**Background**

We supply makers of horizontal injection presses of 250 to 480 tonnes, who bolt our equipment to their machines. They need a three-axis servo take-out robot. It stands on the fixed platen, reaches down into the open mould, takes the moulding and sets it down beside the press. Presses run three shifts, with a shot about every 15 s.

**Goals**

- Carry 2 kg, gripper included, centred up to 100 mm before the tool face.
- Travel at least 1,500 mm sideways and 1,000 mm vertically.
- Bring the upright tool face from 280 mm or less to at least 850 mm before the foot's front edge.
- Reach 1.8 m/s horizontally and 3.5 m/s vertically.
- Turn the tool from upright to face-down in 0.5 s.
- Repeat within 0.1 mm.
- Serve two grippers and two suction circuits.

**Constraints**

- Platen interface: six M16 threads, three by two, at 150 and 110 mm pitch.
- With the arm raised and drawn back: at most 2,800 mm long, 1,400 mm wide and 1,650 mm above the platen. Nothing on the arm, bare tool plate included, may hang lower than 170 mm above the platen.
- Mass at most 370 kg.
- Supply: 220 V single phase, 3.2 kW rated; air at 0.5 to 0.6 MPa.
- If power or air fails, the arm must not drop and the tool must not turn.
- Stop circuit to ISO 13849-1, category 3. The press may close only when the robot reports the mould area free.
- 300 robots a year, at a works cost below €5,500.
- The maker is a sheet-metal, welding and machining works. It has no foundry, and its longest mill takes 2.5 m in one clamping.

**Design reasoning**

**What the press asks of the arm**

I take strokes of 1,700 mm sideways, 700 mm across and 1,150 mm down, which leaves setters some reserve. The worst load case has the carriage at the far end, the ram out and the arm down.

Estimated moving masses, to be weighed:

| Group | kg |
|---|---|
| Carriage | 32 |
| Ram with head | 29 |
| First arm stage | 12.3 |
| Second stage with wrist | 4.2 |
| Moving chain links | 1.5 |
| Payload | 2 |

That is 81 kg on the traverse axis.

**Choosing the layout**

| Question | Taken | Weighed | Why it loses |
|---|---|---|---|
| Vertical reach | Two stages, 575 mm each | One sliding arm | Its guide ends 849 mm above the platen. With only 1,000 mm of stroke the arm would stand 1,849 mm high; 1,650 is allowed |
| Second stage's drive | Doubling belt | Another servo and reducer | Adds 5.9 kg and a fourth drive to the cost |
| Long axes | Rack and pinion | Ball screw, lead 20 | 1.8 m/s needs 5,400 rpm; a 25 mm screw about 1.9 m long whirls below 2,000 |
| Beam | Closed tube | Open section, same wall | About 75 times softer in twist |
| Tool flip | Air cylinder | Small servo | Its mass hangs on the second stage, so it counts twice at the vertical rack, and it costs another drive |

**A beam that hangs out beyond its pedestal**

The foot is only 350 × 180 mm, so pedestal and beam reach out sideways from it. The tipping moment is about (250 kg × 0.68 m + 81 kg × 1.7 m) × 9.81 = 3.0 kN m. Braking the carriage adds about 0.8 kN m. Pivoting on the foot's edge, the most loaded M16 screws see about 4 kN each. With the ram braking crosswise as well, I reckon 6 kN on the worst one.

The beam is a 200 × 100 × 12 mm tube, 2,320 mm long. That fits the 2.5 m mill, so both rail seats and the rack's groove are cut in one clamping. Ten M12 screws and two dowels hold it to the pedestal.

With the ram out, the beam carries about 320 N m of twist. Over the free 555 mm this is 320,000 × 555 / (80,000 × 22 × 10⁶) = 0.0001 rad, or 0.14 mm at a tool 1.35 m below. An open section would give about 10 mm.

**Three axes, one pinion**

A module 2 pinion with 30 helical teeth moves 200 mm a turn. At 3,000 rpm through a 5:1 reducer that is 2 m/s. All three axes use the same pinion, washer and reducer, so the pinion is made 900 times a year to one drawing.

| Axis | Servo | Rated / peak force | Load |
|---|---|---|---|
| Traverse | 1,000 W | 475 / 1,400 N | 81 kg: 5.9 m/s² at rated force |
| Crosswise | 750 W | 355 / 1,050 N | About 48 kg: 7.4 m/s² at rated force |
| Vertical | 750 W with brake | 355 / 1,050 N | Holds (12.3 + 2 × 6.2) × 9.81 = 242 N |

The highest pinion torque is 1,400 × 0.0318 = 45 N m, and the reducer is rated at 50. The brake holds 3.2 × 5 / 0.0318 = 503 N, twice what hangs on it.

Size 20 rails guide the carriage, ram and first stage; a size 15 rail guides the light second stage. With the ram fully out and at rest, the two front crosswise blocks carry about 2.2 kN between them, slightly more of it on the rail nearer the arm. That is low for size 20, whose blocks usually bear over 20 kN at rest; braking loads and life are still to be worked out.

Rails and racks lie on milled seats against milled shoulders. The traverse and crosswise meshes are set by sliding the reducer's plate in its slots. On the head, the blocks' shoulder sets the mesh.

**The belt that doubles the stroke**

A 20 mm steel-corded belt loops round an idler at each end of the first stage. Its rear run is clamped to the head and its front run to the second stage, which therefore moves twice as far and reaches 4 m/s. At peak motor force the belt pulls the second stage with about 330 N. Two screws draw the upper idler fork up to tighten it, and two set screws lock the fork.

**Turning the tool with air**

A 32 mm cylinder pushes a round rack past a 32-tooth, module 1 shaft. The weaker direction gives (804 − 113) mm² × 0.5 MPa × 0.9 × 0.016 m = 5.0 N m. The payload needs 2 × 9.81 × 0.137 = 2.7 N m at rest. When the arm carries the full load upright, the controller therefore limits its upward acceleration to 7 m/s², which takes 2 × 16.8 × 0.137 = 4.6 N m. Going up, it still reaches 3.5 m/s after 0.88 m and has 0.27 m left to brake in. Going down, a stop from 3.5 m/s within the safety relay's 0.3 s would take 2 × (9.81 + 11.7) × 0.137 = 5.9 N m. If power fails, the brake alone slows the tool at 2 × (503 − 242) / (12.3 + 4 × 6.2) = 14 m/s², which would take 6.5 N m. The controller therefore lowers the full load only face-down, where its lever is 23 mm and the brake asks 1.1 N m. Stop bolts set both ends before the piston bottoms. A closed-centre valve traps the air when power fails. When air fails, a non-return inlet does, but a running ejector would use that air up, so the controller centres the valve as soon as the supply's pressure switch reports the loss.

**Pieces and how they are made**

| Family | Material | Process and what it asks |
|---|---|---|
| Pedestal | S235 | Laser-cut, welded; foot and top faced afterwards |
| Beam | S355 tube | Sawn, straightened, milled |
| Ram, first stage | 6063-T6 | Extruded with screw ports; seats milled |
| Second stage | 6063-T6 | Drawn tube, drilled in jigs |
| Plates, forks, clamps, wrist housing | 6061-T6 | Milled, 2.5D shapes |
| Idlers | 6061-T6 | Turned |
| Long racks | C45 | Milled bar, teeth induction-hardened |
| Pinions | 42CrMo4 | Turned, broached, hobbed, hardened |
| Wrist rack and shaft | 16MnCr5 | Turned, toothed, case-hardened, ground |
| Covers, cabinet, trays | Steel or aluminium sheet | Laser-cut and bent |
| End caps | ABS | Moulded; the rounded end can't be folded from one sheet |

Extrusion dies and one cap mould are the only costly tools. Everything else suits 300 a year without castings or press tools.

**Bought parts, cables and air**

Servos, reducers, rails, belt, buffers, shock absorbers, valves and switchgear are bought. Three drag chains carry the lines: in a tray behind the beam, on top of the ram, and from the head to the second stage. Seven lines then run down inside that tube. They serve two gripper and two suction outlets, the wrist's cylinder and a sensor box.

A hand pump oils the ten size 20 blocks and the three racks. The arm blocks and wrist have grease nipples.

Two stop channels run to a safety relay and two contactors in series. The relay drops contactors and brake after 0.3 s, so the drives stop under power. "Mould area free" needs the controller's permit and either the arm raised or the carriage clear of the press.

**Building and servicing it**

1. Weld and face the pedestal; bolt on the beam, rails and rack.
2. Add the carriage and traverse drive, and set the mesh.
3. Add the ram with its saddle, then the valve box and the ram's drag chain.
4. Build arm, head and wrist on a bench, and hang them on the ram's nose with dowels and four screws.
5. Fit the crosswise drive, cabinet, the other two chains and the lines; test, then close the covers.

Hood, arm cover and valve-box lid come off with screws, without disturbing a mesh.

**Check against the brief**

| Target | Verdict |
|---|---|
| 2 kg payload | Met at rest: 242 N held of 355 N rated; wrist 5.0 N m against 2.7. Wrist under vertical acceleration to be tested |
| Travel | Met: 1,700 and 1,150 mm, against 1,500 and 1,000 |
| Tool face before foot | Met: 250 to 950 mm, against 280 to 850 |
| Speed | Horizontal met: 2 m/s, against 1.8. Vertical is geared for 4 m/s, but needs more than the rated force to get there in its stroke; to be tested with full payload |
| Flip in 0.5 s | To be tested; throttles are to be set for 0.4 s |
| Repeat within 0.1 mm | To be tested. The racks' 0.1 mm of play alone takes up the limit, so traverse and crosswise must stop from one side or be meshed closer |
| Tool circuits | Met: two gripper, two suction |
| Platen holes | Met: six of 19 mm |
| Envelope | Met: about 2,515 × 1,270 × 1,485 mm, within 2,800 × 1,400 × 1,650 |
| Lowest point | Met: 185 mm, the tool plate's edge during the flip; 195 mm upright; 170 allowed |
| Mass | Met: 330 kg of 370 |
| Supply | To be tested: servos 2,500 W at the shaft plus 150 W for 24 V leave 550 W for losses. Air: wrist worked at 0.5 MPa |
| No drop, no turn | Brake has twice the load; valve leakage, and loss of air with suction on, to be tested |
| Category 3, mould interlock | Circuit laid out for both; single faults to be analysed, then tested |
| Three shifts, a shot every 15 s | The planned cycle moves for 6.1 s, which leaves 8.9 s to grip and wait. Life to be tested |
| €5,500 | Not costed, which must be done before release; shared pinion, doubling belt and air wrist serve it |

The trade-offs are mine, and all stay open:

- The second stage has no fall catch. If the belt breaks it drops; a switch only watches its raised position. It needs a second means of holding the stage, strong enough to stop it alone, and that need is missed. Before release its form, its place on the arm and the load that it must stop have to be worked out; the model doesn't have it.
- The traverse has no brake. A runaway at 2 m/s brings ½ × 81 × 2² = 162 J. A 36 × 32 mm buffer like the ram's, squeezed to half its length, would load its stop with 162 / 0.016 = 10 kN on average. Both ends of the beam therefore have shock absorbers with 48 mm of stroke, rated at 300 J, each held in its stop by a nut on either side. With the drive's push they take 162 + 1,400 × 0.048 = 229 J, at 229 / 0.048 = 4.8 kN on average and about 6 kN at the peak. Four M8 screws, tightened to 15 kN each, hold each stop with 4 × 15 × 0.1 = 6 kN of friction, which leaves no margin. Each stop needs a dowel or shoulder to take the blow; the model has neither yet. Before release the absorbers are to be tested with the 229 J.
- The crosswise axis has no brake either. A runaway at 2 m/s brings ½ × 48 × 2² = 96 J, so the ram's buffer loads its end stop with 96 / 0.016 + 1,050 N = 7 kN on average. The stop's two M8 screws hold 2 × 15 × 0.1 = 3 kN: missed. The ram needs a shock absorber, and a stop that bears on a shoulder.
- Rails and racks run open and depend on someone working the oil pump. The interval for three shifts has to be worked out, and the controller must call for it.

design.py (build123d, millimetres) builds the pieces and their assembly, and ends with product, the parts list, where each made piece names the folder of its shop programs. Its other words: bodies: what moves as one, the first standing still; joins: how the copies of a body hold; joints: a tree, each at 0 in the pose drawn; flexible: thin and springy; stops: copies that meet at the end of a range; loops: pins that close a linkage; couples: gears, screws, belts and cables; cables: drawn only; order: each copy with the way it comes from, and how far; show: about six seconds of the product at work; stands: false if it is held, hung or bolted down; mounted: what a wall, door or bench holds; in_place: wound, tied or threaded where it sits; yearly: how many are made in a year; spec: the ratings, loads, sizes and flows of such a product; turn: leaves its place by turning; drives: what moves each axis; tools: tool points with their payload; unit: two parts of one bought reducer or screw. Part 1 of 5:

FILE: design.py
"""Three-axis servo take-out robot with a telescopic arm and a pneumatic flip wrist."""

import functools
import math

from build123d import *


X, Y, Z = Vector(1, 0, 0), Vector(0, 1, 0), Vector(0, 0, 1)
CUT = Mode.SUBTRACT
STANDING, HANGING = (Align.CENTER, Align.CENTER, Align.MIN), (Align.CENTER, Align.CENTER, Align.MAX)

# ---- Strokes
TRAVERSE_STROKE, CROSS_STROKE, STAGE_STROKE, FLIP = 1700, 700, 575, 90

# ---- Metric screws: pitch, tap drill, clearance hole, cap head, counterbore, key
PITCH = {3: 0.5, 4: 0.7, 5: 0.8, 6: 1.0, 8: 1.25, 12: 1.75}
TAP_DRILL = {3: 2.5, 4: 3.3, 5: 4.2, 6: 5.0, 8: 6.8, 12: 10.2}
CLEARANCE = {3: 3.4, 4: 4.5, 5: 5.5, 6: 6.6, 8: 9.0, 12: 13.5}
CAP_HEAD = {3: 5.5, 4: 7.0, 5: 8.5, 6: 10.0, 8: 13.0, 12: 18.0}
COUNTERBORE = {4: 7.5, 5: 9.5, 6: 11.0, 8: 14.0}
KEY = {3: 2.5, 4: 3, 5: 4, 6: 5, 8: 6, 12: 10}
SOCKET, BUTTON, FLUSH = "ISO4762", "ISO7380", "ISO10642"  # set with medium thread locker on all that moves, and so is the wrist rack's stud
LOCK_NUT, PLAIN_WASHER = {3: (5.5, 2.4, 4), 4: (7, 3.2, 5)}, (16, 8.4, 1.6)  # ISO 10511: flats, hexagon, height; ISO 7089 M8
THIN_NUT = (8, 2.7)  # ISO 4035 M5: flats, height
STANDOFF_HOLE, PRESS, SLIP = {3: 4.2, 4: 7.1, 5: 7.1}, 0.02, 0.05  # holes are so much under a pressed pin, and over a slipped pin
BEARING_FIT = 0.01  # M7 seats for the outer rings

# ---- Profile rails: rail width and height, grip under a screw head, counterbore, screw, height over the block,
# block width and length, its hole pitches along and across
GUIDES = {20: dict(w=20, h=17.5, grip=9, bore=9.5, screw=5, top=30, wide=44, long=77.5, along=36, across=32),
          15: dict(w=15, h=12.5, grip=7, bore=7.5, screw=4, top=24, wide=34, long=57, along=26, across=26)}
RAIL_PITCH, BLOCK_GAP, BLOCK_THREAD = 60, 4.6, 6
SHOULDER, SEAT_STOCK = 3, 2  # every rail and rack lies on a milled seat, against a milled shoulder
BLOCK_H = GUIDES[20]["top"]

# ---- Helical racks and pinions: one turn of the pinion is 200 mm
MODULE, TEETH, HELIX, PRESSURE, BACKLASH = 2, 30, 19.528, 20, 0.1
TOOTH_PITCH = math.pi * MODULE / math.cos(math.radians(HELIX))
PINION_R = TEETH * TOOTH_PITCH / (2 * math.pi)
RACK_W, RACK_PITCH_H, TRAVERSE_RACK_L, CROSS_RACK_L, LIFT_RACK_L = 20, 20, 2040, 1020, 720
RACK_HOLE_Y, RACK_HOLE_PITCH, RACK_SEAT = 8, 120, 13.5
RACK_TO_AXIS = RACK_PITCH_H + PINION_R
PINION_W, PINION_LIFT, PINION_BORE, KEY_W, KEY_L, KEYWAY_TO = 22, 1, 20, 6, 28, 12.8
PINION_L, PINION_HUB, KEY_Z = 44, 36, 26  # the hub reaches up to the collar of the reducer's shaft
WASHER_D, WASHER_T, WASHER_SEAT = 28, 7.5, 29  # sunk in the pinion's face, 0.5 short of the shaft's end

# ---- Servo drives: 80 flange, 70 spigot, 90 bolt circle, 19 shaft; reducer with a 60 spigot and a 70 bolt circle
FLANGE, MOTOR_SPIGOT, MOTOR_PCD, MOTOR_SHAFT, MOTOR_FLANGE_T = 80, 70, 90, 19, 10
REDUCER_L, REDUCER_SPIGOT, REDUCER_PCD, REDUCER_FACE, RATIO = 100, 60, 70, 49, 5
OUTPUT_COLLAR, OUTPUT_END = -4, -40  # the standard 80 frame: collar and end of the shaft, from the output face
HUB_SCREW = (13, 6, 88)  # head of the screw in the reducer's clamp hub
TRAVERSE_MOTOR, CROSS_MOTOR, LIFT_MOTOR = (128, 38, 78), (100, 38, 78), (118, 22, 60)  # body, encoder cap, cap across

# ---- Pedestal; its origin is under the middle of the foot
BASE = Vector(0, 0, 0)
FOOT_L, FOOT_W, FOOT_T, FOOT_HOLE, FOOT_HOLES = 350, 180, 20, 19, (150, 110)  # platen face: six holes 19 on 300 x 110
SIDE_T, SKIN_T, PED_INSIDE, PED_H, TOP_T, TOP_X = 10, 6, 78, 365, 20, (-68, 1176)
SIDE_OUTLINE = [(-168, FOOT_T), (173, FOOT_T), (193, 89, 35), (1160, 299, 56), (1175, PED_H), (-65, PED_H)]
BELLY_PATH = [(114.5, 74), (1158.5, 300.5, 48), (1172.5, 363.5)]
BACK_PATH = [(-63, 364.5), (-127, 150)]  # open below, for the platen bolts
WEB_X, RIB_X, RIB_Z = 103, 520, 172  # rib
SLING_HOLE, SLING_HOLES = 42, [(348, 317), (748, 317)]
PLATE_HOLES = [(x, z) for x in (-95, -27) for z in (65, 125)] + [(746, 226), (776, 226)]
BOLT_X, BOLT_Y, TOP_WINDOW = range(-20, 1150, 285), 42, (190, 90)
DOWEL_D, DOWEL_L, DOWEL_OUT, FAR_DOWEL_HOLE = 10, 20, 7, 10.5  # the far hole takes up the error of the dowels' spacing
FACING_STOCK = 2  # on foot and top plate, milled off after welding

# ---- Traverse beam; its origin is the middle of its top
BEAM_L, BEAM_W, BEAM_H, BEAM_WALL, BEAM_R = 2320, 200, 100, 12, 18  # straightened under the press to 0.5 before it is milled
BEAM_FOOT_X = (TOP_X[0] - 10, TOP_X[1] + 10)  # its underside is faced over the pedestal
FIXTURE_HOLES = [(x, y) for x in (-1120, 500, 1120) for y in (-BOLT_Y, BOLT_Y)]  # they hold it on the mill
BEAM = Vector(886, 0, PED_H + TOP_T + BEAM_H - SEAT_STOCK)
RAIL_Y, RAIL_SEAT, TRAVERSE_RAIL_L, ACCESS_HOLE = 76, 4, 2140, 20
BLOCK_LANE = RAIL_Y - GUIDES[20]["wide"] / 2 - 1  # from here to the rail's shoulder the top is skimmed, so that the blocks clear it
RISER_W, RISER_T, RISER_LIP, RISER_PLAY, RACK_START = 16, 8, 4, 1, -1031  # the riser lies in a groove as deep as the rails' seats
GROOVE_RUN_OUT, GROOVE_R = 15, 7  # the groove ends short of the stops, which stand on the full wall
STOP_W, STOP_H, STOP_L, STOP_TOP, STOP_SEAT, STOP_HOLES = 50, 58, 37, 30, 40, [(15, -13), (15, 13)]
STOP_KNEE, STOP_FACET = 18, 7  # its back leans in above the knee, and so do the two rear corners
BUFFER_D, BUFFER_L, BUFFER_STUD, BUFFER_Z, STOP_X = 36, 32, 12, 38, (-1095, 1095)
ABSORBER_D, ABSORBER_PITCH, ABSORBER_Z, ABSORBER_STROKE, ABSORBER_NUT = 33, 1.5, 33, 48, (40, 6)  # it meets the carriage plate's edge, and at the far end first the drive plate's, 0.5 further out
ABSORBER_THREAD = (-126, 7)  # from the front of its stop; a nut on either side holds it there
ABSORBER_STOP_W, ABSORBER_STOP_HOLES = 64, [(x, y) for x in (10, 27) for y in (-25, 25)]
CAP_X, CAP_L, CAP_WALL, CAP_PLAY, CAP_R, CAP_DRAFT, CAP_RAKE = 1103, 159, 3, 2, 17, 1, 15
CAP_STEP, CAP_PANEL, CAP_HOLES = [(-1, 19.5), (20, 20, 8), (32, 60), (-1, 60)], (150, 62), [(48, -60), (48, 60)]
TRAY_X, TRAY_Y, TRAY_Z, TRAY_TOP, TRAY_LIP, TRAY_T = (29, 1082), 227, -169, -60, 20, 2
TRAY_WINDOW, TRAY_HOLES = ((234, 384), (-157, -121)), [(x, -78) for x in (159, 558, 957)]
FLAG_L, FLAG_W, FLAG_T, FLAG_HOLES, SENSOR_GAP = 54, 16, 3, (7.5, 22.5), 3
FLAG_X, FLAG_Y, FLAG_LIFT = -1070, 43, 2  # lifted, so that the switch doesn't see the beam
ZONE_X, ZONE_HOLES = (-335, 675), range(-310, 651, 240)  # over this strip the arm is clear of the press
REGULATOR = BEAM + (-972, BEAM_W / 2, -78)

# ---- Carriage; its origin is over the foot's middle, on top of the blocks
CARRIAGE = Vector(0, 0, BEAM.Z - RAIL_SEAT + BLOCK_H)
DECK_X, DECK_Y, DECK_T, BLOCK_X = (-135, 198), (-102, 150), 14, (-90, 152)
TRAVERSE_AXIS, CROSS_AXIS_Y, PINION_HOLE = (86, -27), 116, 80
DRIVE_TOP = BEAM.Z - RAIL_SEAT + RISER_T + REDUCER_FACE - CARRIAGE.Z
DRIVE_X, DRIVE_HOLES = 60, [(74, -86), (186, -76), (74, 45), (186, 45)]
CABLE_HOLE, CABLE_HOLE_AT, MESH_SLOT = 32, (174, 124), 12
BUFFER_BAY = ((-40, 10), 120)  # in the deck's rear edge: the ram's tail buffer passes it and meets the saddle
SADDLE_X, SADDLE_EAR, SADDLE_Y, SADDLE_TOP = (-82, 34), 58, (-118, 138), 38
SADDLE_HOLES, SADDLE_DOWELS, SMALL_DOWEL = [(-71, -76), (48, -93), (-71, 120), (48, 120)], [(-71, -30), (-71, 30)], 5
CROSS_RAIL_X, CROSS_BLOCK_Y = (-38, 8), (-75, 93)
STAND_X, STAND_W, STAND_HOLES, REDUCER_PLATE_T = (112, 152), 92, [(x, y) for x in (123, 141) for y in (-35, 35)], 12
SHEET = 1.5  # covers and cabinet, bent at a radius of one thickness
HOOD_X, HOOD_Y, HOOD_TOP, HOOD_R, HOOD_SKIRT, HOOD_HEM = (45, 200), (-135, 190), 168, 25, 1, 13
HOOD_NOTCHES = [((-79, -29), 44), ((-30, 28), 21)]  # y range and height, for the oil distributor, and for the rack and the shock absorber
HOOD_BAYS = [((-71, 38), 130), ((72, 180), 114)]  # y range and the x that it reaches to, for the two servos
HOOD_SLOTS, HOOD_SLOT_W, HOOD_SLOT_PITCH, CHEVRONS, CHEVRON_PITCH, CHEVRON_AT = 14, 4, 10.4, 7, 40, (-104, 94)
HOOD_SCREW_Z, HOOD_SCREW_X, HOOD_SCREW_Y = 21, 78, (-99, 52, 160)
POST_X, POST_T, POST_FOOT, POST_HEAD = (-135, -101, -60), 6, (25, 148), (105, 295)  # y ranges of its flanges
POST_HOLES = [(-123, y) for y in (62, 99, 136)]
PUMP, PUMP_FLANGE = CARRIAGE + (145, HOOD_Y[1] - SHEET, HOOD_SCREW_Z), ((-43, 43), (-7, 70))
OIL_OUTLETS = [PUMP + (x, 0, 30) for x in (15, -15, 0)]
DISTRIBUTOR = CARRIAGE + (DECK_X[1], -55, DECK_T / 2)
OIL_BAR, OIL_BAR_SIZE, OIL_BAR_HOLES = CARRIAGE + (-72, 9, SADDLE_TOP), (16, 76, 14), (-13, 13)
OIL_D, TRAVERSE_DRIP, CROSS_DRIP, LIFT_DRIP = 3, (-110, 5), (39, 76), (-32, 42)  # oil tubes end in these holes, over the racks' teeth
OUTRIGGER_X, OUTRIGGER_Y, OUTRIGGER_T, OUTRIGGER_GAP, OUTRIGGER_SKIRT = (60, 264), (152, 221), 3, 5, 38
OUTRIGGER_HOLES = [(80, 172), (135, 176)]

# ---- Valve box; its origin is the middle of its underside
VALVE_BOX = Vector(-50, 229.5, 731)
BOX_W, BOX_L, BOX_H, BOX_R, BOX_FLOOR = 140, 275, 166, 20, 3
HATCH_X, HATCH_L, LID_X, LID_L, LID_H = (-32, 51), 254, (-49, 67), 268, 10
LID_HOLES = [(x, y) for x in (-40, 58) for y in (-100, 100)]
BOX_HOLES, BOX_SLOT = [(-26, y) for y in (-110, -15, 20)], ((-26, -62), 18, 52)
GAUGE_AT, LAMP_AT, KNOB_AT = (27, 134), (76, 139), (76, 101)  # y and z on the box's side
GAUGE_HOLE, LAMP_HOLE, KNOB_HOLE = 31, 22.3, 7.2
BOX_VENT_X, BOX_VENT_Z, BOX_FRONT_HOLE = (-42, -18), (108, 136), (-22, 155)  # in the box's front end
MANIFOLD, MANIFOLD_L, MANIFOLD_H, STATION = VALVE_BOX + (22, -48, BOX_FLOOR), 156, 22, 19
VALVE_BOARD, VALVE_BOARD_SIZE, BOARD_T, BOARD_LIFT, BOARD_INSET = Vector(10, 65, 8), (80, 66), 1.6, 8, 4
VALVE_PLUGS = dict(trunk=(-33, 0), flip=(-25, 28), valve2=(-14.5, 28), valve3=(-5.5, 28), valve4=(3.5, 28), valve5=(12.5, 28), button=(24.5, 28),
                   traverse=(-24, -28), crosswise=(-12, -28), vacuum1=(0, -28), vacuum2=(12, -28), air=(24, -28), wrist=(35, -15.5), raised=(35, 2), zone=(35, 17.5))

# ---- Ram; its origin is on its underside, at the nose
RAM = Vector(0, -155, CARRIAGE.Z + SADDLE_TOP + BLOCK_H)
RAM_L, RAM_X, RAM_H, RAM_WALL, RAM_FLOOR, RAM_LEDGE = 1066, (-57, 18), 110, 5, 10, 40
RAM_MID = sum(RAM_X) / 2
RAM_RIB = (CROSS_RAIL_X[0] + GUIDES[20]["w"] / 2, CROSS_RAIL_X[1] - GUIDES[20]["w"] / 2)  # both rails lie against it
RAM_RIB_END, RACK_BACK, RAM_FLAG_X, RAM_FLAG_Y = 1020, RAM_X[1] + 1, 30, (1, 700)
RAM_PORTS, PORT_BOSS = [(x, z) for x in (-49, 10) for z in (27, 97)], 14
RAM_HOLE, RAM_HOLE_Z, RAM_HOLE_Y, RAM_STAGGER = 50, 62, range(295, 900, 150), 55
CROSS_RAIL_L, CROSS_RAIL_Y, RAM_STOP, NOSE_BUFFER = 1000, 515, (-15, 1030), (-35, -36)
NOSE_X, NOSE_Z, NOSE_T, TAIL_T = (-83, 44), (-51, 130), 12, 3
NOSE_HOLES, HEAD_HOLES = [(-76, 13), (-76, 113)], [(35, 45), (35, 113)]  # screwed from behind and from the front, where a straight driver has room
RAM_DOWELS, HEAD_DOWELS = [(-50, 5), (16, 5)], [(-69, 63), (28, 79)]  # they take the arm's swing
GUTTER_Y, GUTTER_H, GUTTER_HOLES = (95, RAM_L), 20, (300, 660, 1020)

# ---- Head; its origin is on the vertical pinion's axis, on the back of the head plate
HEAD = Vector(3, RAM.Y - NOSE_T, 782)
HEAD_X, HEAD_Z, HEAD_T, LIFT_BLOCK_Z = (-109, 41), (-205, 73), 25, (-162, 28)
HEAD_SEAT, NOTCH_W, NOTCH_DEPTH = REDUCER_FACE - BLOCK_H, 35, 23  # its thickness under the blocks; the buffers land in its two notches
BRACKET_T, BRACKET_H, RAISED_Z = 6, 24, 600  # the switch that sees the second stage when it is up
RAISED_GAP, CHAIN_ROOM = 3.5, 15  # its flag sways 2.5 each way, and the vertical chain passes so far before its face
COWL_X, COWL_Y, COWL_BOTTOM, COWL_HOLES = -45, (-30, 99), -73, (11, 29)
HEAD_CHAIN_X, HEAD_CHAIN_Z, HEAD_CHAIN_T, HEAD_CHAIN_HOLES = (-171, -67), (-62, 18), 3, [(-77, -52), (-77, -17)]

# ---- First stage; its origin is under the rear rail's middle line, at the profile's lower end
STAGE = Vector(-74, HEAD.Y - REDUCER_FACE, 540)
STAGE_X, STAGE_T, STAGE_L, END_T = (-26, 47), 30, 928, 16
STAGE_VOIDS, STAGE_PORTS = [((-11, 11), (-23, -8)), ((29, 43), (-26, -12))], [(-18.5, -15), (20, -15)]
STAGE_RIB = (GUIDES[20]["w"] / 2, HEAD.X - RACK_TO_AXIS - STAGE.X)  # rail and rack lie against it, so that it sets the mesh
STAGE_RAIL_L, STAGE_RAIL_Z, ARM_RAIL_L, ARM_RAIL_Z, LIFT_RACK_Z = 900, 455, 880, 485, 150
COVER_X, COVER_Y, COVER_R, COVER_HOLES_X, COVER_HOLES_Y = (49, 99), (-72, -3), 3, (58, 80), (-52, -25)
COVER_SLOT_PITCH, COVER_SLOTS = 20, 6
FRONT_SLOTS, SIDE_SLOTS = ((59, 81), 23, (771, 433), 6), ((-53, -15), 35, (674, 336), 7)  # run, rise, top slots, width
LIFT_BUFFER_D, LIFT_BUFFER_L, LIFT_BUFFER_Y, STAGE_FLAG_T = 28, 55, 33, 2
BUMPER_W, BUMPER_T, BUMPER_LEG, BUMPER_REACH = 25, 16, 55, 47  # the buffers' steel brackets on the stage's back
BUMPER_DOWEL, BUMPER_DOWEL_Z, BUMPER_HOLES = 8, 12, (28, 45)  # the dowel takes the blow, and the screws its moment
# The doubling belt, HTD 5M, and its idlers
BELT_AT, BELT_W, BELT_PITCH, BELT_TEETH, BELT_TOOTH, BELT_BACK, BELT_CORD = (72, -31), 20, 5, 366, 2.1, 1.7, 0.57
IDLER_D, IDLER_W, IDLER_FLANGE, IDLER_WEB, IDLER_Z = 50, 24, 58, 18, 48
BELT_R = IDLER_D / 2 + BELT_TOOTH + BELT_BACK
IDLER_SPAN = BELT_TEETH * BELT_PITCH / 2 - math.pi * (IDLER_D / 2 + BELT_TOOTH + BELT_CORD)
FORK_W, FORK_GAP, FORK_D, FORK_BASE, FORK_HOLES, IDLER_PIN = 40, 25.2, 28, 14, (-10, 10), 8
PIN_HEAD, PIN_SET_SCREW = 12, (4, 8)  # a stub pin slides into each bearing, and a set screw holds its head
JACK_Y, JACK_L = (-9, 9), 16  # two screws draw the upper fork up to tighten the belt, and two set screws lock it
CLAMP_W, CLAMP_L, CLAMP_T, CLAMP_GROOVE, CLAMP_HOLES = 44, 72, 5, 3.4, [(x, z) for x in (-16.5, 16.5) for z in (-20, 20)]
ANCHOR_Z, LINK_Z = IDLER_Z + IDLER_SPAN - 149.5 * BELT_PITCH, IDLER_Z + 143.5 * BELT_PITCH  # each between two teeth

# ---- Second stage; its origin is the middle of the tube's lower end
ARM_W, ARM_D, ARM_WALL, ARM_L = 60, 30, 4, 957
ARM = Vector(STAGE.X, STAGE.Y - STAGE_T - GUIDES[15]["top"] - ARM_D / 2, 455)
ARM_BLOCK_Z, TENON_L, TENON_HOLES = (830, 925), 42, [(x, z) for x in (-13, 13) for z in (12, 32)]
ARM_CABLE_Z, ARM_CABLE_HOLE = (868, 842), 18  # for the thin and the thick lines
TOOL_BOX, TOOL_BOX_SIZE, TOOL_BOX_LEAD, TOOL_SOCKETS = (0, ARM_D / 2, 56), (52, 20, 12), (19, 8), (18, 6, -6, -18)
WING_T, WING_Z, WING_Y, WING_HOLES = 4, (893, 950), 2, (903, 921, 939)
WING_OUTLINE = [(-159, 950, 3), (-159, 891, 3), (5, 836, 12), (5, 893, 3), (20, 893), (20, 950)]
WING_SLOTS = [((-147, z), (-100, z)) for z in (902, 922)] + [((-69, z), (-24, z - 15)) for z in (881, 900)]
LINK_T, LINK_Y, LINK_HOLES, STRIP_W, STRIP_T, TENON_PLAY = 8, -4, (-18, 18), 12, 6, 0.4
STRIP_HOLES = (912, 930)  # the nut strip reaches up to the tube's mouth and is screwed there; it takes the wing's screws too
CUFF_W, CUFF_D, CUFF_T, CUFF_HOLES = 77, 47, 15, [(x, y) for x in (-31, 31) for y in (-14, 14)]
NECK_D, NECK_END, NECK_FOOT, HOSE_BORE, HOSE_WINDOW = 22, -90, 7, 16, (-50, -41)
NECK_GROOVE, NECK_GROOVE_D, NECK_HOLES = [(12, -36), (12, -78)], 2, [(-14, z) for z in (-43, -53, -63, -79)]

# ---- Wrist; its origin is on the pivot. Short-stroke cylinder, bore 32, stroke 30
CYLINDER_W, CYLINDER_L, CYLINDER_HOLES, ROD_D, ROD_THREAD = 44, 64.5, 34, 12, 6
CHAMBER, PISTON_T, ROD_HOME, ROD_TRAVEL = (8, 48), 10, 7, 26.6  # the stop bolts meet 3.4 and 1.5 before the piston would bottom
ROD_OUT = ROD_HOME + ROD_TRAVEL
WRIST_TEETH, WRIST_RACK_H, WRIST_RACK_L, WRIST_STUD = 32, 3, 42, 10  # module 1; pitch line from the rack's axis
ROD_Y, HOUSING_TOP = WRIST_TEETH / 2 + WRIST_RACK_H, 45
PIVOT = ARM + (0, -ROD_Y, NECK_END - CYLINDER_L - HOUSING_TOP)
HOUSING_W, HOUSING_R, HOUSING_FRONT, FLANGE_W, FLANGE_UNDER, WRIST_BEARING = 31, 20, -12, 50, 30, (15, 28, 7)
WRIST_SEAT, CHEEK_BORE, GEAR_W, GEAR_ROOM, BEARING_LIP = 15.01, 15.03, 12, 35, 24
BEARING_X = (GEAR_W / 2 + 0.5, GEAR_W / 2 + 0.5 + WRIST_BEARING[2])  # each outer ring stands against a shoulder
WRIST_COVER_T, WRIST_COVER_HOLES, NIPPLE_Z = 6, [(-4, 24), (7, 24)], 37
BUSH_D, BUSH_Z, BUSH_WINDOW = 15, (-10, HOUSING_TOP), 14  # the rack's bronze bush is shut in by the cylinder, and cut away for the gear
GREASE_ROOM, GREASE_DEPTH, GREASE_HOLE = 13, 15, 3  # in the bush's upper end
CHEEK_T, CHEEK_R, CHEEK_PLAY, CHEEK_HEEL, BRIDGE_T, BRIDGE_Z = 8, 14, 0.5, -26, 8, (-42, 14)
CHEEK_TAPPED, CHEEK_DRILLED = 9.5, 12  # depths for the bridge's screws
CROSS_PIN, CROSS_PIN_L = 4, 24  # square to the cheeks' front faces, which lie on the anvil while the pins are pressed in from the rear
BRIDGE_Y, SWIVEL_W = -HOUSING_R - CHEEK_PLAY, HOUSING_W + 2 * (CHEEK_PLAY + CHEEK_T)
TONGUE_W, TONGUE_TOP, UP_STOP, DOWN_STOP = 24, 29, (-6, 24), (-20.5, ROD_Y)  # stop bolts: upright against the bridge's tongue, level against a cheek
STOP_BOLT_HEAD, STOP_BOLT_L = 5, 20  # M5, with a polyurethane face
TOOL_W, TOOL_T, TOOL_Z, TOOL_CORNER, TOOL_SCREWS = 75, 8, -23, 5, (-11, 11)
TOOL_M6 = [(x, z) for x in (-28, 28) for z in (-28, 0, 28)] + [(x, z) for x in (-20, 20) for z in (-20, 20)]
TOOL_M5 = [(x, z) for x in (-15, 15) for z in (-30, 0, 30)]
TOOL_FACE = PIVOT + (0, BRIDGE_Y - BRIDGE_T - TOOL_T, TOOL_Z)

# ---- Cabinet
CAB_W, CAB_D, CAB_H, CAB_LIP, CAB_LAP, DOOR_D, DOOR_INSET = 538, 252, 370, 18, 51, 12, 10
HANGER_W, HANGER_Z, HANGER_T, HANGER_GAP = 654, (152, 292), 4, 10
CABINET = Vector(483, PED_INSIDE + SIDE_T + HANGER_GAP + HANGER_T + SHEET, 80)
HANGER_HOLES = [(x, z) for x in (-307, 307) for z in (175, 265)]
PANEL_W, PANEL_Z, PANEL_T, PANEL_LIFT = 490, (25, 345), 4, 8
PANEL_HOLES, PANEL_Y = [(x, z) for x in (-205, 205) for z in (35, 335)], PANEL_LIFT + PANEL_T
CONTROLLER_AT, SUPPLY_AT, FILTER_AT, RESISTOR_AT = (-120, 196), (115, 275), (213, 175), (-100, 45)
DIN_AT, RELAY_BOARD_AT, RELAY_BOARD_SIZE = (88, 85), (115, 172), (130, 80)
CONTACTOR_X, TERMINAL_X, SAFETY_RELAY_X = (25, 122), 74, 158  # on the rail
RELAY_PLUGS = dict(supply=(-52, -32), fan=(-41, -32), contactors=(-23, -32), safety=(10, -32), carriage=(43, -32),
                   pendant=(-42, 32), press=(-4, 32), controller=(37, 32))
BREAKER_AT, BREAKER_WINDOW, BREAKER_HOLES = (200, 82), (43, 50), [(u, v) for u in (-10, 10) for v in (-34, 34)]
SPARE_HOLES = [(160, 73), (160, 93), (233, 77), (233, 97), (132, 10), (161, 10)]
FAN_AT, FAN_W, FAN_T, FAN_HOLES, TRUNK_AT, TRUNK_HOLE = (130, 250), 120, 25, 105, (74, 254), 44
TRUNK_CABLES, TRUNK_RING, EARTH_D, EARTH_RING = (6, 7, 6, 7, 8, 6, 8), 14, 3.5, 4  # what the grommet grips
MAINS_AT, SOCKETS_AT, SOCKET_HOLE, SOCKET_HOLES = (70, 60), [(130, 60), (190, 60)], 28, 31
LATCH_AT, LATCH_WINDOW, DOOR_SLOTS, HINGE_Z, DOOR_SWING = (-225, 176), (16, 56), (45, 97, 149), (70, 300), 150
DOOR_TAB_Z, DOOR_TAB_L = (260, 280), 8  # it enters a slot in the lip, so that the shut door can't be lifted off

# ---- Drag chains
CHAIN_H, CHAIN_SIDE, LINK_H, LINK_EYE, LINK_PIN, LINK_PLAY = 36, 5, 34, 10, 6, 0.2
LINK_END, LINK_END_HOLE, LINK_END_FLOOR, RELIEF_T = 38, (24, 15), 6, 6
OUTRIGGER_Z = DECK_T - OUTRIGGER_GAP - OUTRIGGER_T
WIDE_LINK, NARROW_LINK = (75, 38, 30), (57, 30, 37)  # width, pitch, and the degrees that one link bends on the next
TRAVERSE_RUNS = (BEAM.Z + TRAY_Z + TRAY_T, CARRIAGE.Z + OUTRIGGER_Z)  # the faces that the ends are screwed to
CROSS_RUNS = (RAM.Z + RAM_H + SHEET, RAM.Z + RAM_H + SHEET + 152)
LIFT_RUNS = (ARM.Y - ARM_D / 2, HEAD.Y)
TRAVERSE_LOOP, CROSS_LOOP, LIFT_LOOP = (1240, 178, sum(TRAVERSE_RUNS) / 2), (RAM_MID, 772, sum(CROSS_RUNS) / 2), (-137, sum(LIFT_RUNS) / 2, 1385)
SHELF_Z = CROSS_RUNS[1] - VALVE_BOX.Z
SENSOR_W, SENSOR_L, SENSOR_FACE, SENSOR_HOLES = 18, 34, 28, (-5.25, 5.25)  # its face is so far from its screws
SENSOR_PLUG = SENSOR_FACE - SENSOR_L - 12  # the end of its M8 plug


# =====================================================================================================================
# Features
# =====================================================================================================================

def both(half):
    return -half, half


def grid(across, along):
    """The corners of a centred rectangle."""
    return [(u, v) for u in both(across / 2) for v in both(along / 2)]


def circle_of_four(pcd):
    return grid(pcd / math.sqrt(2), pcd / math.sqrt(2))


def ring(k, count, r):
    return r * math.cos(2 * math.pi * k / count), r * math.sin(2 * math.pi * k / count)


def row(length, pitch, margin=10):
    """Places at that pitch, centred on zero."""
    count = int((length - 2 * margin) // pitch) + 1
    return [(k - (count - 1) / 2) * pitch for k in range(count)]


def corners(u, v, r=0):
    return [(u[0], v[0], r), (u[1], v[0], r), (u[1], v[1], r), (u[0], v[1], r)]


def across(axis, at):
    """The sketch plane square to an axis. Its coordinates are (y, z), (x, z) or (x, y)."""
    return Plane.YZ.offset(at) if axis == X else Plane.XZ.offset(-at) if axis == Y else Plane.XY.offset(at)


def pad(axis, span, outline, mode=Mode.ADD):
    """Extrudes an outline of (u, v) or (u, v, radius) corners over a span of an axis."""
    with BuildSketch(across(axis, span[0])) as sketch:
        Polygon(*[c[:2] for c in outline], align=None)
        for u, v, radius in (c for c in outline if len(c) > 2 and c[2]):
            fillet(sketch.vertices().sort_by_distance((u, v, 0))[0], radius)
    extrude(sketch.sketch, amount=span[1] - span[0], dir=axis, mode=mode)


def block(x, y, z, mode=Mode.ADD):
    with Locations((x[0], y[0], z[0])):
        Box(x[1] - x[0], y[1] - y[0], z[1] - z[0], align=Align.MIN, mode=mode)


def rounds(axis, span, d, points=((0, 0),), mode=Mode.ADD):
    """Round bosses, or holes, along an axis."""
    with BuildSketch(across(axis, span[0])) as sketch:
        with Locations(*points):
            Circle(d / 2)
    extrude(sketch.sketch, amount=span[1] - span[0], dir=axis, mode=mode)


def slots(axis, span, width, ends):
    """Round-ended slots, each between two centres."""
    with BuildSketch(across(axis, span[0])) as sketch:
        for (u0, v0), (u1, v1) in ends:
            SlotCenterPoint(((u0 + u1) / 2, (v0 + v1) / 2), (u1, v1), width)
    extrude(sketch.sketch, amount=span[1] - span[0], dir=axis, mode=CUT)


def turned(profile, mode=Mode.ADD):
    """Revolves (radius, z) corners about z."""
    with BuildSketch(Plane.XZ) as sketch:
        Polygon(*profile, align=None)
    revolve(sketch.sketch, Axis.Z, mode=mode)


def folded(axis, span, path, t):
    """A strip of sheet along a path, with its thickness to the left; a corner's third number is its inner radius, else t."""
    points = [Vector(*p[:2]) for p in path]
    lefts = [Z.cross((b - a).normalized()) for a, b in zip(points, points[1:])]
    near, far = [], []
    for corner, point, before, after in zip(path, points, [lefts[0], *lefts], [*lefts, lefts[-1]]):
        inner, turn = corner[2] if len(corner) > 2 else t, before.cross(after).Z
        radii = (0, 0) if abs(turn) < 1e-6 else (inner + t, inner) if turn > 0 else (inner, inner + t)
        other = point + (before + after) * (t / (1 + before.dot(after)))
        near.append((point.X, point.Y, radii[0]))
        far.append((other.X, other.Y, radii[1]))
    pad(axis, span, near + far[::-1])


def lead_in(part, d, size=0.5):
    """Chamfers the mouths of the bores of that diameter."""
    chamfer([e for e in part.edges().filter_by(GeomType.CIRCLE) if abs(2 * e.radius - d) < 1e-3 and e.is_closed], size)


def gear_outline(module, teeth, helix=0.0, backlash=BACKLASH):
    """An involute wheel's section, with a tooth on +x."""
    lean = math.cos(math.radians(helix))
    pitch_r, angle = module * teeth / (2 * lean), math.atan(math.tan(math.radians(PRESSURE)) / lean)
    base_r, root_r, tip_r = pitch_r * math.cos(angle), pitch_r - 1.25 * module, pitch_r + module
    involute = lambda r: math.tan(a := math.acos(min(base_r / r, 1))) - a
    half = lambda r: math.pi / (2 * teeth) - backlash / (2 * pitch_r) + involute(pitch_r) - involute(r)
    radii = [root_r + (tip_r - root_r) * k / 5 for k in range(6)]
    with BuildSketch() as wheel:
        with BuildLine():
            for tooth in range(teeth):
                at = lambda r, side, n=tooth: (r * math.cos(a := 2 * math.pi * n / teeth + side * half(r)), r * math.sin(a))
                Spline(*[at(r, -1) for r in radii])
                RadiusArc(at(tip_r, -1), at(tip_r, 1), -tip_r)
                Spline(*[at(r, 1) for r in radii[::-1]])
                RadiusArc(at(root_r, 1), at(root_r, -1, tooth + 1), -root_r)
        make_face()
    return wheel.face()


def tooth_gap(module, centre, pitch_line, helix=0.0):
    """One gap of a rack whose teeth point to +v, from tip to tip."""
    half = lambda h: (math.pi * module / 4 + h * math.tan(math.radians(PRESSURE))) / math.cos(math.radians(helix))
    return [(centre + side * half(h), pitch_line + h) for side, h in ((-1, module), (-1, -1.25 * module), (1, -1.25 * module), (1, module))]


# =====================================================================================================================
# Screw patterns: each stands once, and gives the holes of the pieces that it joins, its screws and their step
# =====================================================================================================================

class Screws:
    """Screws whose heads face one way and bear at the seats, which are measured from an origin."""

    kinds = {}

    def __init__(self, standard, d, length, origin, way, seats):
        self.standard, self.d, self.length, self.way = standard, d, length, way
        self.seats = [origin + seat for seat in seats]
        same = Screws.kinds.setdefault((standard, d, length), [])
        first = sum(len(pattern.seats) for pattern in same) + 1
        self.piece = f"{ {SOCKET: 'Cap', BUTTON: 'Button', FLUSH: 'Countersunk'}[standard]} screw M{d}x{length}"
        self.names = [f"{self.piece}-{first + k}" for k in range(len(self.seats))]
        same.append(self)

    def places(self, origin=BASE):
        return [Plane(seat - origin, z_dir=self.way).location for seat in self.seats]


def clearance(origin, *patterns, sunk=False):
    """The holes that screws pass through; sunk ones get a counterbore."""
    for screws in patterns:
        with Locations(*screws.places(origin)):
            Cylinder(CLEARANCE[screws.d] / 2, screws.length, align=HANGING, mode=CUT)
            if screws.standard == FLUSH:
                rim, hole = 1.12 * screws.d, CLEARANCE[screws.d] / 2
                Cone(hole, rim, rim - hole, align=HANGING, mode=CUT)
            elif sunk:
                Cylinder(COUNTERBORE[screws.d] / 2, 25, align=STANDING, mode=CUT)


def tapped(origin, *patterns, through=0):
    """The holes that screws go into: blind with the drill's run-out, or through to so far past the screw's tip."""
    for screws in patterns:
        depth = screws.length + (through or math.ceil(1.5 * PITCH[screws.d] + 0.5))
        with Locations(*screws.places(origin)):
            Cylinder(screws.d / 2, depth, align=HANGING, mode=CUT)
            if not through:
                Cylinder(TAP_DRILL[screws.d] / 2, depth + math.ceil(3 * PITCH[screws.d]), align=HANGING, mode=CUT)


def on(place, points):
    """Points of a placed piece, in the robot's frame."""
    return [(place * Pos(*point)).position for point in points]


def facing(origin, z_dir, x_dir):
    return Plane(origin, x_dir, z_dir).location


def rack_holes(length):
    return [(length / 2 + x, RACK_HOLE_Y) for x in row(length, RACK_HOLE_PITCH)]


def block_holes(size):
    return grid(GUIDES[size]["along"], GUIDES[size]["across"])


def rail_screws(length, size, rail_length, rails):
    guide, way = GUIDES[size], Plane(rails[0]).z_dir
    return Screws(SOCKET, guide["screw"], length, BASE, way, [p for rail in rails for p in on(rail, [(x, 0, guide["grip"]) for x in row(rail_length, RAIL_PITCH)])])


def block_screws(length, size, blocks):
    guide, way = GUIDES[size], Plane(blocks[0]).z_dir
    seat = guide["top"] + length - guide["screw"]
    return Screws(SOCKET, guide["screw"], length, BASE, way, [p for place in blocks for p in on(place, [(x, y, seat) for x, y in block_holes(size)])])


def placed_screws(standard, d, length, places, points, flip=1):
    """Screws along the z of placed pieces."""
    return Screws(standard, d, length, BASE, Plane(places[0]).z_dir * flip, [p for place in places for p in on(place, points)])


class Drive:
    """A servo, its reducer and its pinion, so far along a rack; the plugs of the servo face one way."""

    def __init__(self, rack, along, plugs, reducer_screw):
        face = rack * Pos(along, RACK_TO_AXIS, REDUCER_FACE)
        self.centre, self.axis = face.position, Plane(face).z_dir
        self.reducer = facing(self.centre, self.axis, plugs.cross(self.axis))
        self.motor = self.reducer * Pos(0, 0, REDUCER_L)
        to_gap = (TOOTH_PITCH / 2 - along) % TOOTH_PITCH + math.tan(math.radians(HELIX)) * (RACK_W / 2 - PINION_LIFT)
        self.shaft = face * Rot(0, 0, math.degrees(to_gap / PINION_R) - 90)
        self.pinion = self.shaft * Pos(0, 0, PINION_LIFT - REDUCER_FACE)
        self.away = Plane(rack).y_dir
        self.reducer_screws = placed_screws(SOCKET, 6, reducer_screw, [self.reducer], [(x, y, 11 - reducer_screw) for x, y in circle_of_four(REDUCER_PCD)], -1)
        self.motor_screws = placed_screws(SOCKET, 6, 20, [self.motor], [(x, y, MOTOR_FLANGE_T) for x, y in circle_of_four(MOTOR_PCD)])
        self.pinion_screw = placed_screws(FLUSH, 6, 20, [self.pinion], [(0, 0, 0)], -1)
        self.hub_screw = Screws(SOCKET, 5, 12, BASE, plugs, on(self.reducer, [HUB_SCREW]))


class Chain:
    """A drag chain. From the loop's centre both runs go toward -x: the head's run at +y, the foot's at -y."""

    def __init__(self, name, link, loop, faces, runs, stroke, bodies):
        self.name, self.link, self.loop, self.runs, self.bodies, self.cables = name, link, loop.location, runs, bodies, []
        self.width, self.pitch, self.bend = link
        self.radius = (faces[1] - faces[0] - CHAIN_H) / 2
        self.count = 2 * round(((sum(runs) + math.pi * self.radius) / self.pitch - 1) / 2) + 1  # an outer link at each end
        self.head, self.foot = (self.loop * facing((-run, side * (self.radius + CHAIN_H / 2), 0), -side * Y, -X) for run, side in zip(runs, (1, -1)))
        self.links = [self.loop * Location(pin, heading) for pin, heading in zip(self.pins(0), self.headings(0))]
        self.hinges = range(min(self.bends(stroke)), max(self.bends(0)) + 1)  # the pins that ever turn

    @functools.cache
    def pins(self, travel):
        """Where the pins lie when the foot has moved so far toward -x."""
        run, turn = self.runs[0], math.pi * self.radius

        def along(s):
            angle = min(max(s - run, 0), turn) / self.radius
            return Vector(min(s, run) - self.runs[0] - max(s - run - turn, 0) + self.radius * math.sin(angle), self.radius * math.cos(angle))

        for _ in range(5):
            places, s = [along(0)], 0
            for _ in range(self.count):
                for _ in range(4):
                    s += self.pitch - (along(s) - places[-1]).length
                places.append(along(s))
            run -= (places[-1].X + self.runs[1] + travel) / 2
        return places

    def headings(self, travel):
        pins = self.pins(travel)
        return [-math.degrees(math.atan2(abs(b.Y - a.Y), b.X - a.X)) for a, b in zip(pins, pins[1:])]

    @functools.cache
    def bends(self, travel):
        """Degrees at each pin that is bent."""
        headings = [0, *self.headings(travel), -180]
        return {k: a - b for k, (a, b) in enumerate(zip(headings, headings[1:])) if a - b > 0.005}

    def body(self, k):
        return self.bodies[0] if k < self.hinges[0] else f"{self.name} link {k + 1}" if k < self.hinges[-1] else self.bodies[1]


def link_screws(place, grip, length=10):
    return placed_screws(BUTTON, 5, length, [place], [(LINK_END_HOLE[0], y, -grip) for y in both(LINK_END_HOLE[1])], -1)


def flag_screws(*flags):
    return placed_screws(FLUSH, 4, 12, flags, [(x, 0, FLAG_T) for x in FLAG_HOLES])


def sensor_screws(sensor):
    return placed_screws(SOCKET, 3, 25, [sensor], [(0, y, SENSOR_W) for y in SENSOR_HOLES])


def stop_screws(*stops):
    return placed_screws(SOCKET, 8, 50, stops, [(x, y, STOP_SEAT) for x, y in STOP_HOLES])


def board_holes(size):
    return grid(size[0] - 2 * BOARD_INSET, size[1] - 2 * BOARD_INSET)


def on_panel(at, lift=0):
    return facing(CABINET + (at[0], PANEL_Y + lift, at[1]), Y, -X)


def on_end(side, at):
    """A place on the outside of one of the cabinet's ends, with y up."""
    return facing(CABINET + (side * CAB_W / 2, *at), side * X, side * Y)


def on_box(at):
    return facing(VALVE_BOX + (BOX_W / 2, *at), X, Y)


# ---- Where the repeated and the bought pieces stand
TRAVERSE_RAILS = [Pos(BEAM + (0, y, -RAIL_SEAT)) for y in both(RAIL_Y)]
TRAVERSE_BLOCKS = [Pos(x, y, BEAM.Z - RAIL_SEAT) for y in both(RAIL_Y) for x in BLOCK_X]
CROSS_RAILS = [facing(RAM + (x, CROSS_RAIL_Y, 0), -Z, Y) for x in CROSS_RAIL_X]
CROSS_BLOCKS = [facing((x, y, RAM.Z), -Z, Y) for x in CROSS_RAIL_X for y in CROSS_BLOCK_Y]
STAGE_RAIL = facing(STAGE + (0, 0, STAGE_RAIL_Z), Y, Z)
STAGE_BLOCKS = [facing((STAGE.X, STAGE.Y, HEAD.Z + z), Y, Z) for z in LIFT_BLOCK_Z]
ARM_RAIL = facing(STAGE + (0, -STAGE_T, ARM_RAIL_Z), -Y, Z)
ARM_BLOCKS = [facing((STAGE.X, STAGE.Y - STAGE_T, ARM.Z + z), -Y, Z) for z in ARM_BLOCK_Z]
TRAVERSE_RACK = facing(BEAM + (RACK_START + TRAVERSE_RACK_L, TRAVERSE_AXIS[1] + RACK_TO_AXIS, RISER_T - RAIL_SEAT), Z, -X)
CROSS_RACK = facing(RAM + (RACK_BACK, RAM_L + TAIL_T, RAM_FLOOR), Z, -Y)
LIFT_RACK = facing(STAGE + (STAGE_RIB[1], 0, LIFT_RACK_Z), Y, Z)
TRAVERSE = Drive(TRAVERSE_RACK, TRAVERSE_RACK.position.X - TRAVERSE_AXIS[0], Y, 16)
CROSS = Drive(CROSS_RACK, CROSS_RACK.position.Y - CROSS_AXIS_Y, Y, 16)
LIFT = Drive(LIFT_RACK, HEAD.Z - LIFT_RACK.position.Z, -X, 20)
DRIVES = (TRAVERSE, CROSS, LIFT)
CROSS_SEAT = CROSS.centre - CARRIAGE
BEAM_STOPS = [facing(BEAM + (STOP_X[0], 0, 0), Z, -X), Pos(BEAM + (STOP_X[1], 0, 0))]
ABSORBERS = [stop * facing((0, 0, ABSORBER_Z), -X, Y) for stop in BEAM_STOPS]
RAM_END_STOP = facing(RAM + (*RAM_STOP, 0), -Z, Y)
BUFFERS = [RAM_END_STOP * facing((0, 0, BUFFER_Z), -X, Y), facing(RAM + (NOSE_BUFFER[0], 0, NOSE_BUFFER[1]), Y, X)]
BUMPERS = [facing(STAGE + (STAGE_RIB[1] + BUMPER_W / 2, 0, z), side * Z, side * X) for z, side in ((0, 1), (STAGE_L, -1))]
CAP_RISE = round(CAP_PLAY - (BEAM_L / 2 - CAP_X) * math.tan(math.radians(CAP_DRAFT)), 2)  # its screws draw it up against the beam's end
CAPS = [facing(BEAM + (side * CAP_X, 0, CAP_RISE - BEAM_H / 2), Z, side * X) for side in (-1, 1)]
DOWELS = [(BOLT_X[0], 0), (BOLT_X[-1], 0)]
FLAGS = [Pos(BEAM + (FLAG_X, -FLAG_Y, FLAG_LIFT)), *(facing(RAM + (RAM_FLAG_X, y, 0), -Z, Y) for y in RAM_FLAG_Y)]
ZONE_STRIP = Pos(BEAM + (0, FLAG_Y, FLAG_LIFT))
FLAG_WING = CHAIN_H - ARM_D / 2 + CHAIN_ROOM - RAISED_GAP  # the face of the second stage's flag, behind the tube's middle
SENSORS = [facing((DECK_X[0], -FLAG_Y, BEAM.Z + FLAG_LIFT + FLAG_T + SENSOR_GAP + SENSOR_FACE), -X, -Z),
           facing((RAM_FLAG_X, SADDLE_Y[0], RAM.Z - FLAG_T - SENSOR_GAP - SENSOR_FACE), -Y, Z),
           facing((HEAD.X + HEAD_X[0] - BRACKET_T, ARM.Y + FLAG_WING + RAISED_GAP + SENSOR_FACE, RAISED_Z), -X, -Y)]
SENSORS.append(Pos(0, 2 * FLAG_Y, 0) * SENSORS[0])  # after traverse home, crosswise ends and arm raised: clear of the press
HEAD_DISTRIBUTOR = facing(HEAD + (-103, 0, -104), -X, Y)
IDLERS = [facing(STAGE + (*BELT_AT, IDLER_Z + k * IDLER_SPAN), X, Z) for k in (0, 1)]
FORKS = [Pos(STAGE + (*BELT_AT, 0)), facing(STAGE + (*BELT_AT, 2 * IDLER_Z + IDLER_SPAN), -Z, X)]
CLAMPS = [facing(STAGE + (BELT_AT[0], BELT_AT[1] + side * IDLER_D / 2, z), -side * Y, X) for side, z in ((1, ANCHOR_Z), (-1, LINK_Z))]
CHEEKS = [Pos(PIVOT + (x - CHEEK_T / 2, 0, 0)) for x in both((SWIVEL_W - CHEEK_T) / 2)]
CYLINDER = facing(ARM + (0, 0, NECK_END), -Z, X)
STOP_BOLTS = [facing(PIVOT + (UP_STOP[0], BRIDGE_Y + STOP_BOLT_HEAD, UP_STOP[1]), -Y, X), facing(PIVOT + (*DOWN_STOP, CHEEK_R + STOP_BOLT_HEAD), -Z, Y)]
STOP_NUTS = [facing(PIVOT + (UP_STOP[0], HOUSING_FRONT, UP_STOP[1]), -Y, X), facing(PIVOT + (*DOWN_STOP, FLANGE_UNDER), -Z, Y)]
NIPPLE = facing(PIVOT + (0, ROD_Y + CYLINDER_W / 2, NIPPLE_Z), Y, X)
SOCKET_BOX = facing(ARM + TOOL_BOX, Y, -X)

TRAVERSE_CHAIN = Chain("traverse", WIDE_LINK, Plane(TRAVERSE_LOOP, X, -Y), TRAVERSE_RUNS, (978, 238), TRAVERSE_STROKE, ("carriage", "base"))
CROSS_CHAIN = Chain("crosswise", NARROW_LINK, Plane(CROSS_LOOP, Y, X), CROSS_RUNS, (405, 772), CROSS_STROKE, ("carriage", "ram"))
LIFT_CHAIN = Chain("vertical", NARROW_LINK, Plane(LIFT_LOOP, Z, -X), LIFT_RUNS, (595, 4), 2 * STAGE_STROKE, ("ram", "second stage"))
CHAINS = (TRAVERSE_CHAIN, CROSS_CHAIN, LIFT_CHAIN)

# ---- Base
BEAM_BOLTS = Screws(SOCKET, 12, 25, BASE, Z, [(x, y, BEAM.Z - BEAM_H + BEAM_WALL) for x in BOLT_X for y in both(BOLT_Y)])
TRAVERSE_RAIL_SCREWS = rail_screws(16, 20, TRAVERSE_RAIL_L, TRAVERSE_RAILS)
TRAVERSE_RACK_SCREWS = placed_screws(SOCKET, 5, 30, [TRAVERSE_RACK], [(x, y, RACK_SEAT) for x, y in rack_holes(TRAVERSE_RACK_L)])
BEAM_STOP_SCREWS = placed_screws(SOCKET, 8, 70, BEAM_STOPS, [(x, y, STOP_H) for x, y in ABSORBER_STOP_HOLES])
BEAM_FLAG_SCREWS = flag_screws(FLAGS[0])
ZONE_SCREWS = placed_screws(FLUSH, 4, 12, [ZONE_STRIP], [(x, 0, FLAG_T) for x in ZONE_HOLES])
CAP_SEAT = BEAM_H / 2 + CAP_PLAY + CAP_WALL - (CAP_HOLES[0][0] - 5) * math.tan(math.radians(CAP_DRAFT))
CAP_SCREWS = placed_screws(BUTTON, 5, 12, CAPS, [(x, y, -CAP_SEAT) for x, y in CAP_HOLES], -1)
TRAY_SCREWS = Screws(BUTTON, 6, 12, BEAM, Y, [(x, BEAM_W / 2 + TRAY_T, z) for x, z in TRAY_HOLES])
REGULATOR_SCREWS = Screws(SOCKET, 5, 50, REGULATOR, Y, [(x, 42, 0) for x in both(20)])
TRAY_LINK_SCREWS = link_screws(TRAVERSE_CHAIN.foot, TRAY_T, 8)
# ---- Cabinet
HANGER_SCREWS = Screws(SOCKET, 8, 25, CABINET, Y, [(x, -SHEET, z) for x, z in HANGER_HOLES])
PANEL_SCREWS = Screws(BUTTON, 5, 10, CABINET, Y, [(x, PANEL_Y, z) for x, z in PANEL_HOLES])
CONTROLLER_HOLES, SUPPLY_HOLES, FILTER_HOLES, RESISTOR_HOLES, DIN_HOLES = grid(160, 246), grid(117, 107), both(42), both(76), both(93)
FILTER = on_panel(FILTER_AT) * Rot(0, 0, 90)
PANEL_PART_SCREWS = Screws(BUTTON, 4, 6, BASE, Y, [
    *on(on_panel(CONTROLLER_AT), [(x, y, 2) for x, y in CONTROLLER_HOLES]), *on(FILTER, [(x, 0, 1) for x in FILTER_HOLES]),
    *on(on_panel(RESISTOR_AT), [(x, 0, 2) for x in RESISTOR_HOLES]), *on(on_panel(DIN_AT), [(x, 0, 1) for x in DIN_HOLES]),
    *on(on_panel(SUPPLY_AT), [(x, y, 1) for x, y in SUPPLY_HOLES])])
RELAY_BOARD = on_panel(RELAY_BOARD_AT, BOARD_LIFT - PANEL_T)
RELAY_BOARD_SCREWS = placed_screws(BUTTON, 3, 6, [RELAY_BOARD], [(x, y, BOARD_T) for x, y in board_holes(RELAY_BOARD_SIZE)])
BREAKER_SCREWS = placed_screws(BUTTON, 4, 6, [on_end(1, BREAKER_AT)], [(x, y, 0) for x, y in BREAKER_HOLES])
FAN_SCREWS = placed_screws(BUTTON, 4, 35, [on_end(-1, FAN_AT)], [(x, y, 0) for x, y in grid(FAN_HOLES, FAN_HOLES)])
SOCKET_SCREWS = placed_screws(BUTTON, 3, 10, [on_end(-1, at) for at in SOCKETS_AT], [(x, y, 3) for x, y in grid(SOCKET_HOLES, SOCKET_HOLES)])
EARTH_STUDS = [facing(CABINET + (217, 96, SHEET), Z, Y), facing(CABINET + (207, CAB_D + DOOR_D - SHEET, 60), -Y, X)]
EARTH_LUGS = [on_panel((215, 60)), Pos(CARRIAGE + (168, 45, DRIVE_TOP)), facing(HEAD + (-50, 0, 30), Y, X), facing(BEAM + (-46, BEAM_W / 2, -70), Y, -Z),
              *(stud * Pos(0, 0, 1) for stud in EARTH_STUDS)]  # each on a seat that is masked from the coat
EARTH_SCREW, CARRIAGE_EARTH_SCREW, HEAD_EARTH_SCREW, BEAM_EARTH_SCREW = (
    placed_screws(BUTTON, 4, length, [lug], [(0, 0, 1)]) for lug, length in zip(EARTH_LUGS, (6, 8, 8, 8)))
LATCH = facing(CABINET + (LATCH_AT[0], CAB_D + DOOR_D, LATCH_AT[1]), Y, -X)
HINGES = [Pos(CABINET + (CAB_W / 2 - DOOR_INSET + 5, CAB_D + 5, z)) for z in HINGE_Z]
# ---- Carriage
DECK_SCREWS = block_screws(12, 20, TRAVERSE_BLOCKS)
DRIVE_PLATE_SCREWS = Screws(SOCKET, 8, 25, CARRIAGE, Z, [(x, y, DRIVE_TOP + PLAIN_WASHER[2]) for x, y in DRIVE_HOLES])
SADDLE_SCREWS = Screws(SOCKET, 8, 25, CARRIAGE, Z, [(x, y, DECK_T + 12) for x, y in SADDLE_HOLES])
CROSS_BLOCK_SCREWS = block_screws(20, 20, CROSS_BLOCKS)
STAND_SCREWS = Screws(SOCKET, 8, 110, CARRIAGE, Z, [(x, CROSS_AXIS_Y + y, CROSS_SEAT.Z + PLAIN_WASHER[2]) for x, y in STAND_HOLES])
OUTRIGGER_SCREWS = Screws(SOCKET, 5, 16, CARRIAGE, -Z, [(x, y, OUTRIGGER_Z) for x, y in OUTRIGGER_HOLES])
OUTRIGGER_LINK_SCREWS = link_screws(TRAVERSE_CHAIN.head, OUTRIGGER_T, 8)
HOOD_SIDE_SCREWS = Screws(BUTTON, 4, 10, CARRIAGE, X, [(HOOD_X[1], y, HOOD_SCREW_Z) for y in HOOD_SCREW_Y])
HOOD_FRONT_SCREW, HOOD_REAR_SCREW = (Screws(BUTTON, 4, 10, CARRIAGE, way, [(HOOD_SCREW_X, y, HOOD_SCREW_Z)]) for y, way in zip(HOOD_Y, both(Y)))
PUMP_SCREWS = Screws(SOCKET, 5, 16, PUMP, Y, [(x, 6, 0) for x in both(35)])
DISTRIBUTOR_SCREWS = Screws(SOCKET, 4, 20, DISTRIBUTOR, X, [(13, y, 0) for y in both(7)])
HEAD_DISTRIBUTOR_SCREWS = Screws(SOCKET, 4, 20, BASE, Y, on(HEAD_DISTRIBUTOR, [(13, y, 0) for y in both(7)]))
OIL_BAR_SCREWS = Screws(SOCKET, 4, 20, OIL_BAR, Z, [(0, y, OIL_BAR_SIZE[2]) for y in OIL_BAR_HOLES])
POST_SCREWS = Screws(SOCKET, 6, 16, CARRIAGE, Z, [(x, y, DECK_T + POST_T) for x, y in POST_HOLES])
BOX_SCREWS = Screws(BUTTON, 5, 8, VALVE_BOX, Z, [(x, y, BOX_FLOOR) for x, y in BOX_HOLES])
MANIFOLD_HOLES = grid(30, MANIFOLD_L - 12)
MANIFOLD_SCREWS = Screws(SOCKET, 3, 25, MANIFOLD, Z, [(x, y, MANIFOLD_H) for x, y in MANIFOLD_HOLES])
VALVE_BOARD_SCREWS = placed_screws(BUTTON, 3, 6, [Pos(VALVE_BOX + VALVE_BOARD)], [(x, y, BOARD_T) for x, y in board_holes(VALVE_BOARD_SIZE)])
LID_SCREWS = Screws(BUTTON, 4, 8, VALVE_BOX, Z, [(x, y, BOX_H + LID_H) for x, y in LID_HOLES])
SHELF_LINK_SCREWS = link_screws(CROSS_CHAIN.head, BOX_FLOOR, 8)
TRAVERSE_SENSOR_SCREWS, CROSS_SENSOR_SCREWS, LIFT_SENSOR_SCREWS, ZONE_SENSOR_SCREWS = map(sensor_screws, SENSORS)
# ---- Ram and head
CROSS_RAIL_SCREWS = rail_screws(16, 20, CROSS_RAIL_L, CROSS_RAILS)
CROSS_RACK_SCREWS = placed_screws(SOCKET, 5, 20, [CROSS_RACK], [(x, y, RACK_SEAT) for x, y in rack_holes(CROSS_RACK_L)])
RAM_STOP_SCREWS, RAM_FLAG_SCREWS = stop_screws(RAM_END_STOP), flag_screws(*FLAGS[1:])
NOSE_SCREWS = Screws(SOCKET, 6, 20, RAM, -Y, [(x, -5, z) for x, z in RAM_PORTS])
TAIL_SCREWS = Screws(BUTTON, 6, 12, RAM, Y, [(x, RAM_L + TAIL_T, z) for x, z in RAM_PORTS])
GUTTER_SCREWS = Screws(BUTTON, 3, 6, RAM, Z, [(RAM_MID, y, RAM_H + SHEET) for y in GUTTER_HOLES])
GUTTER_LINK_SCREWS = placed_screws(BUTTON, 5, 16, [CROSS_CHAIN.foot], [(LINK_END_HOLE[0], y, LINK_END_FLOOR) for y in both(LINK_END_HOLE[1])])
HEAD_SCREWS = Screws(SOCKET, 6, 25, RAM, Y, [(x, 0, z) for x, z in NOSE_HOLES])
HEAD_FRONT_SCREWS = Screws(SOCKET, 6, 25, RAM, -Y, [(x, -NOSE_T - 14, z) for x, z in HEAD_HOLES])
BRACKET_SCREWS = Screws(BUTTON, 4, 12, BASE, -X, [(HEAD.X + HEAD_X[0] - BRACKET_T, HEAD.Y - HEAD_SEAT / 2, RAISED_Z + z) for z in both(6)])
HEAD_BLOCK_SCREWS = block_screws(16, 20, STAGE_BLOCKS)
ANCHOR_SCREWS = Screws(SOCKET, 5, 20, BASE, Y, [(STAGE.X + BELT_AT[0], HEAD.Y - 15, STAGE.Z + ANCHOR_Z + z) for z in both(15)])
COWL_SCREWS = Screws(BUTTON, 4, 10, HEAD, Z, [(x, -HEAD_T / 2, HEAD_Z[1] + SHEET) for x in COWL_HOLES])
HEAD_CHAIN_SCREWS = Screws(SOCKET, 5, 12, HEAD, Y, [(x, HEAD_CHAIN_T, z) for x, z in HEAD_CHAIN_HOLES])
HEAD_LINK_SCREWS = link_screws(LIFT_CHAIN.head, HEAD_CHAIN_T, 8)
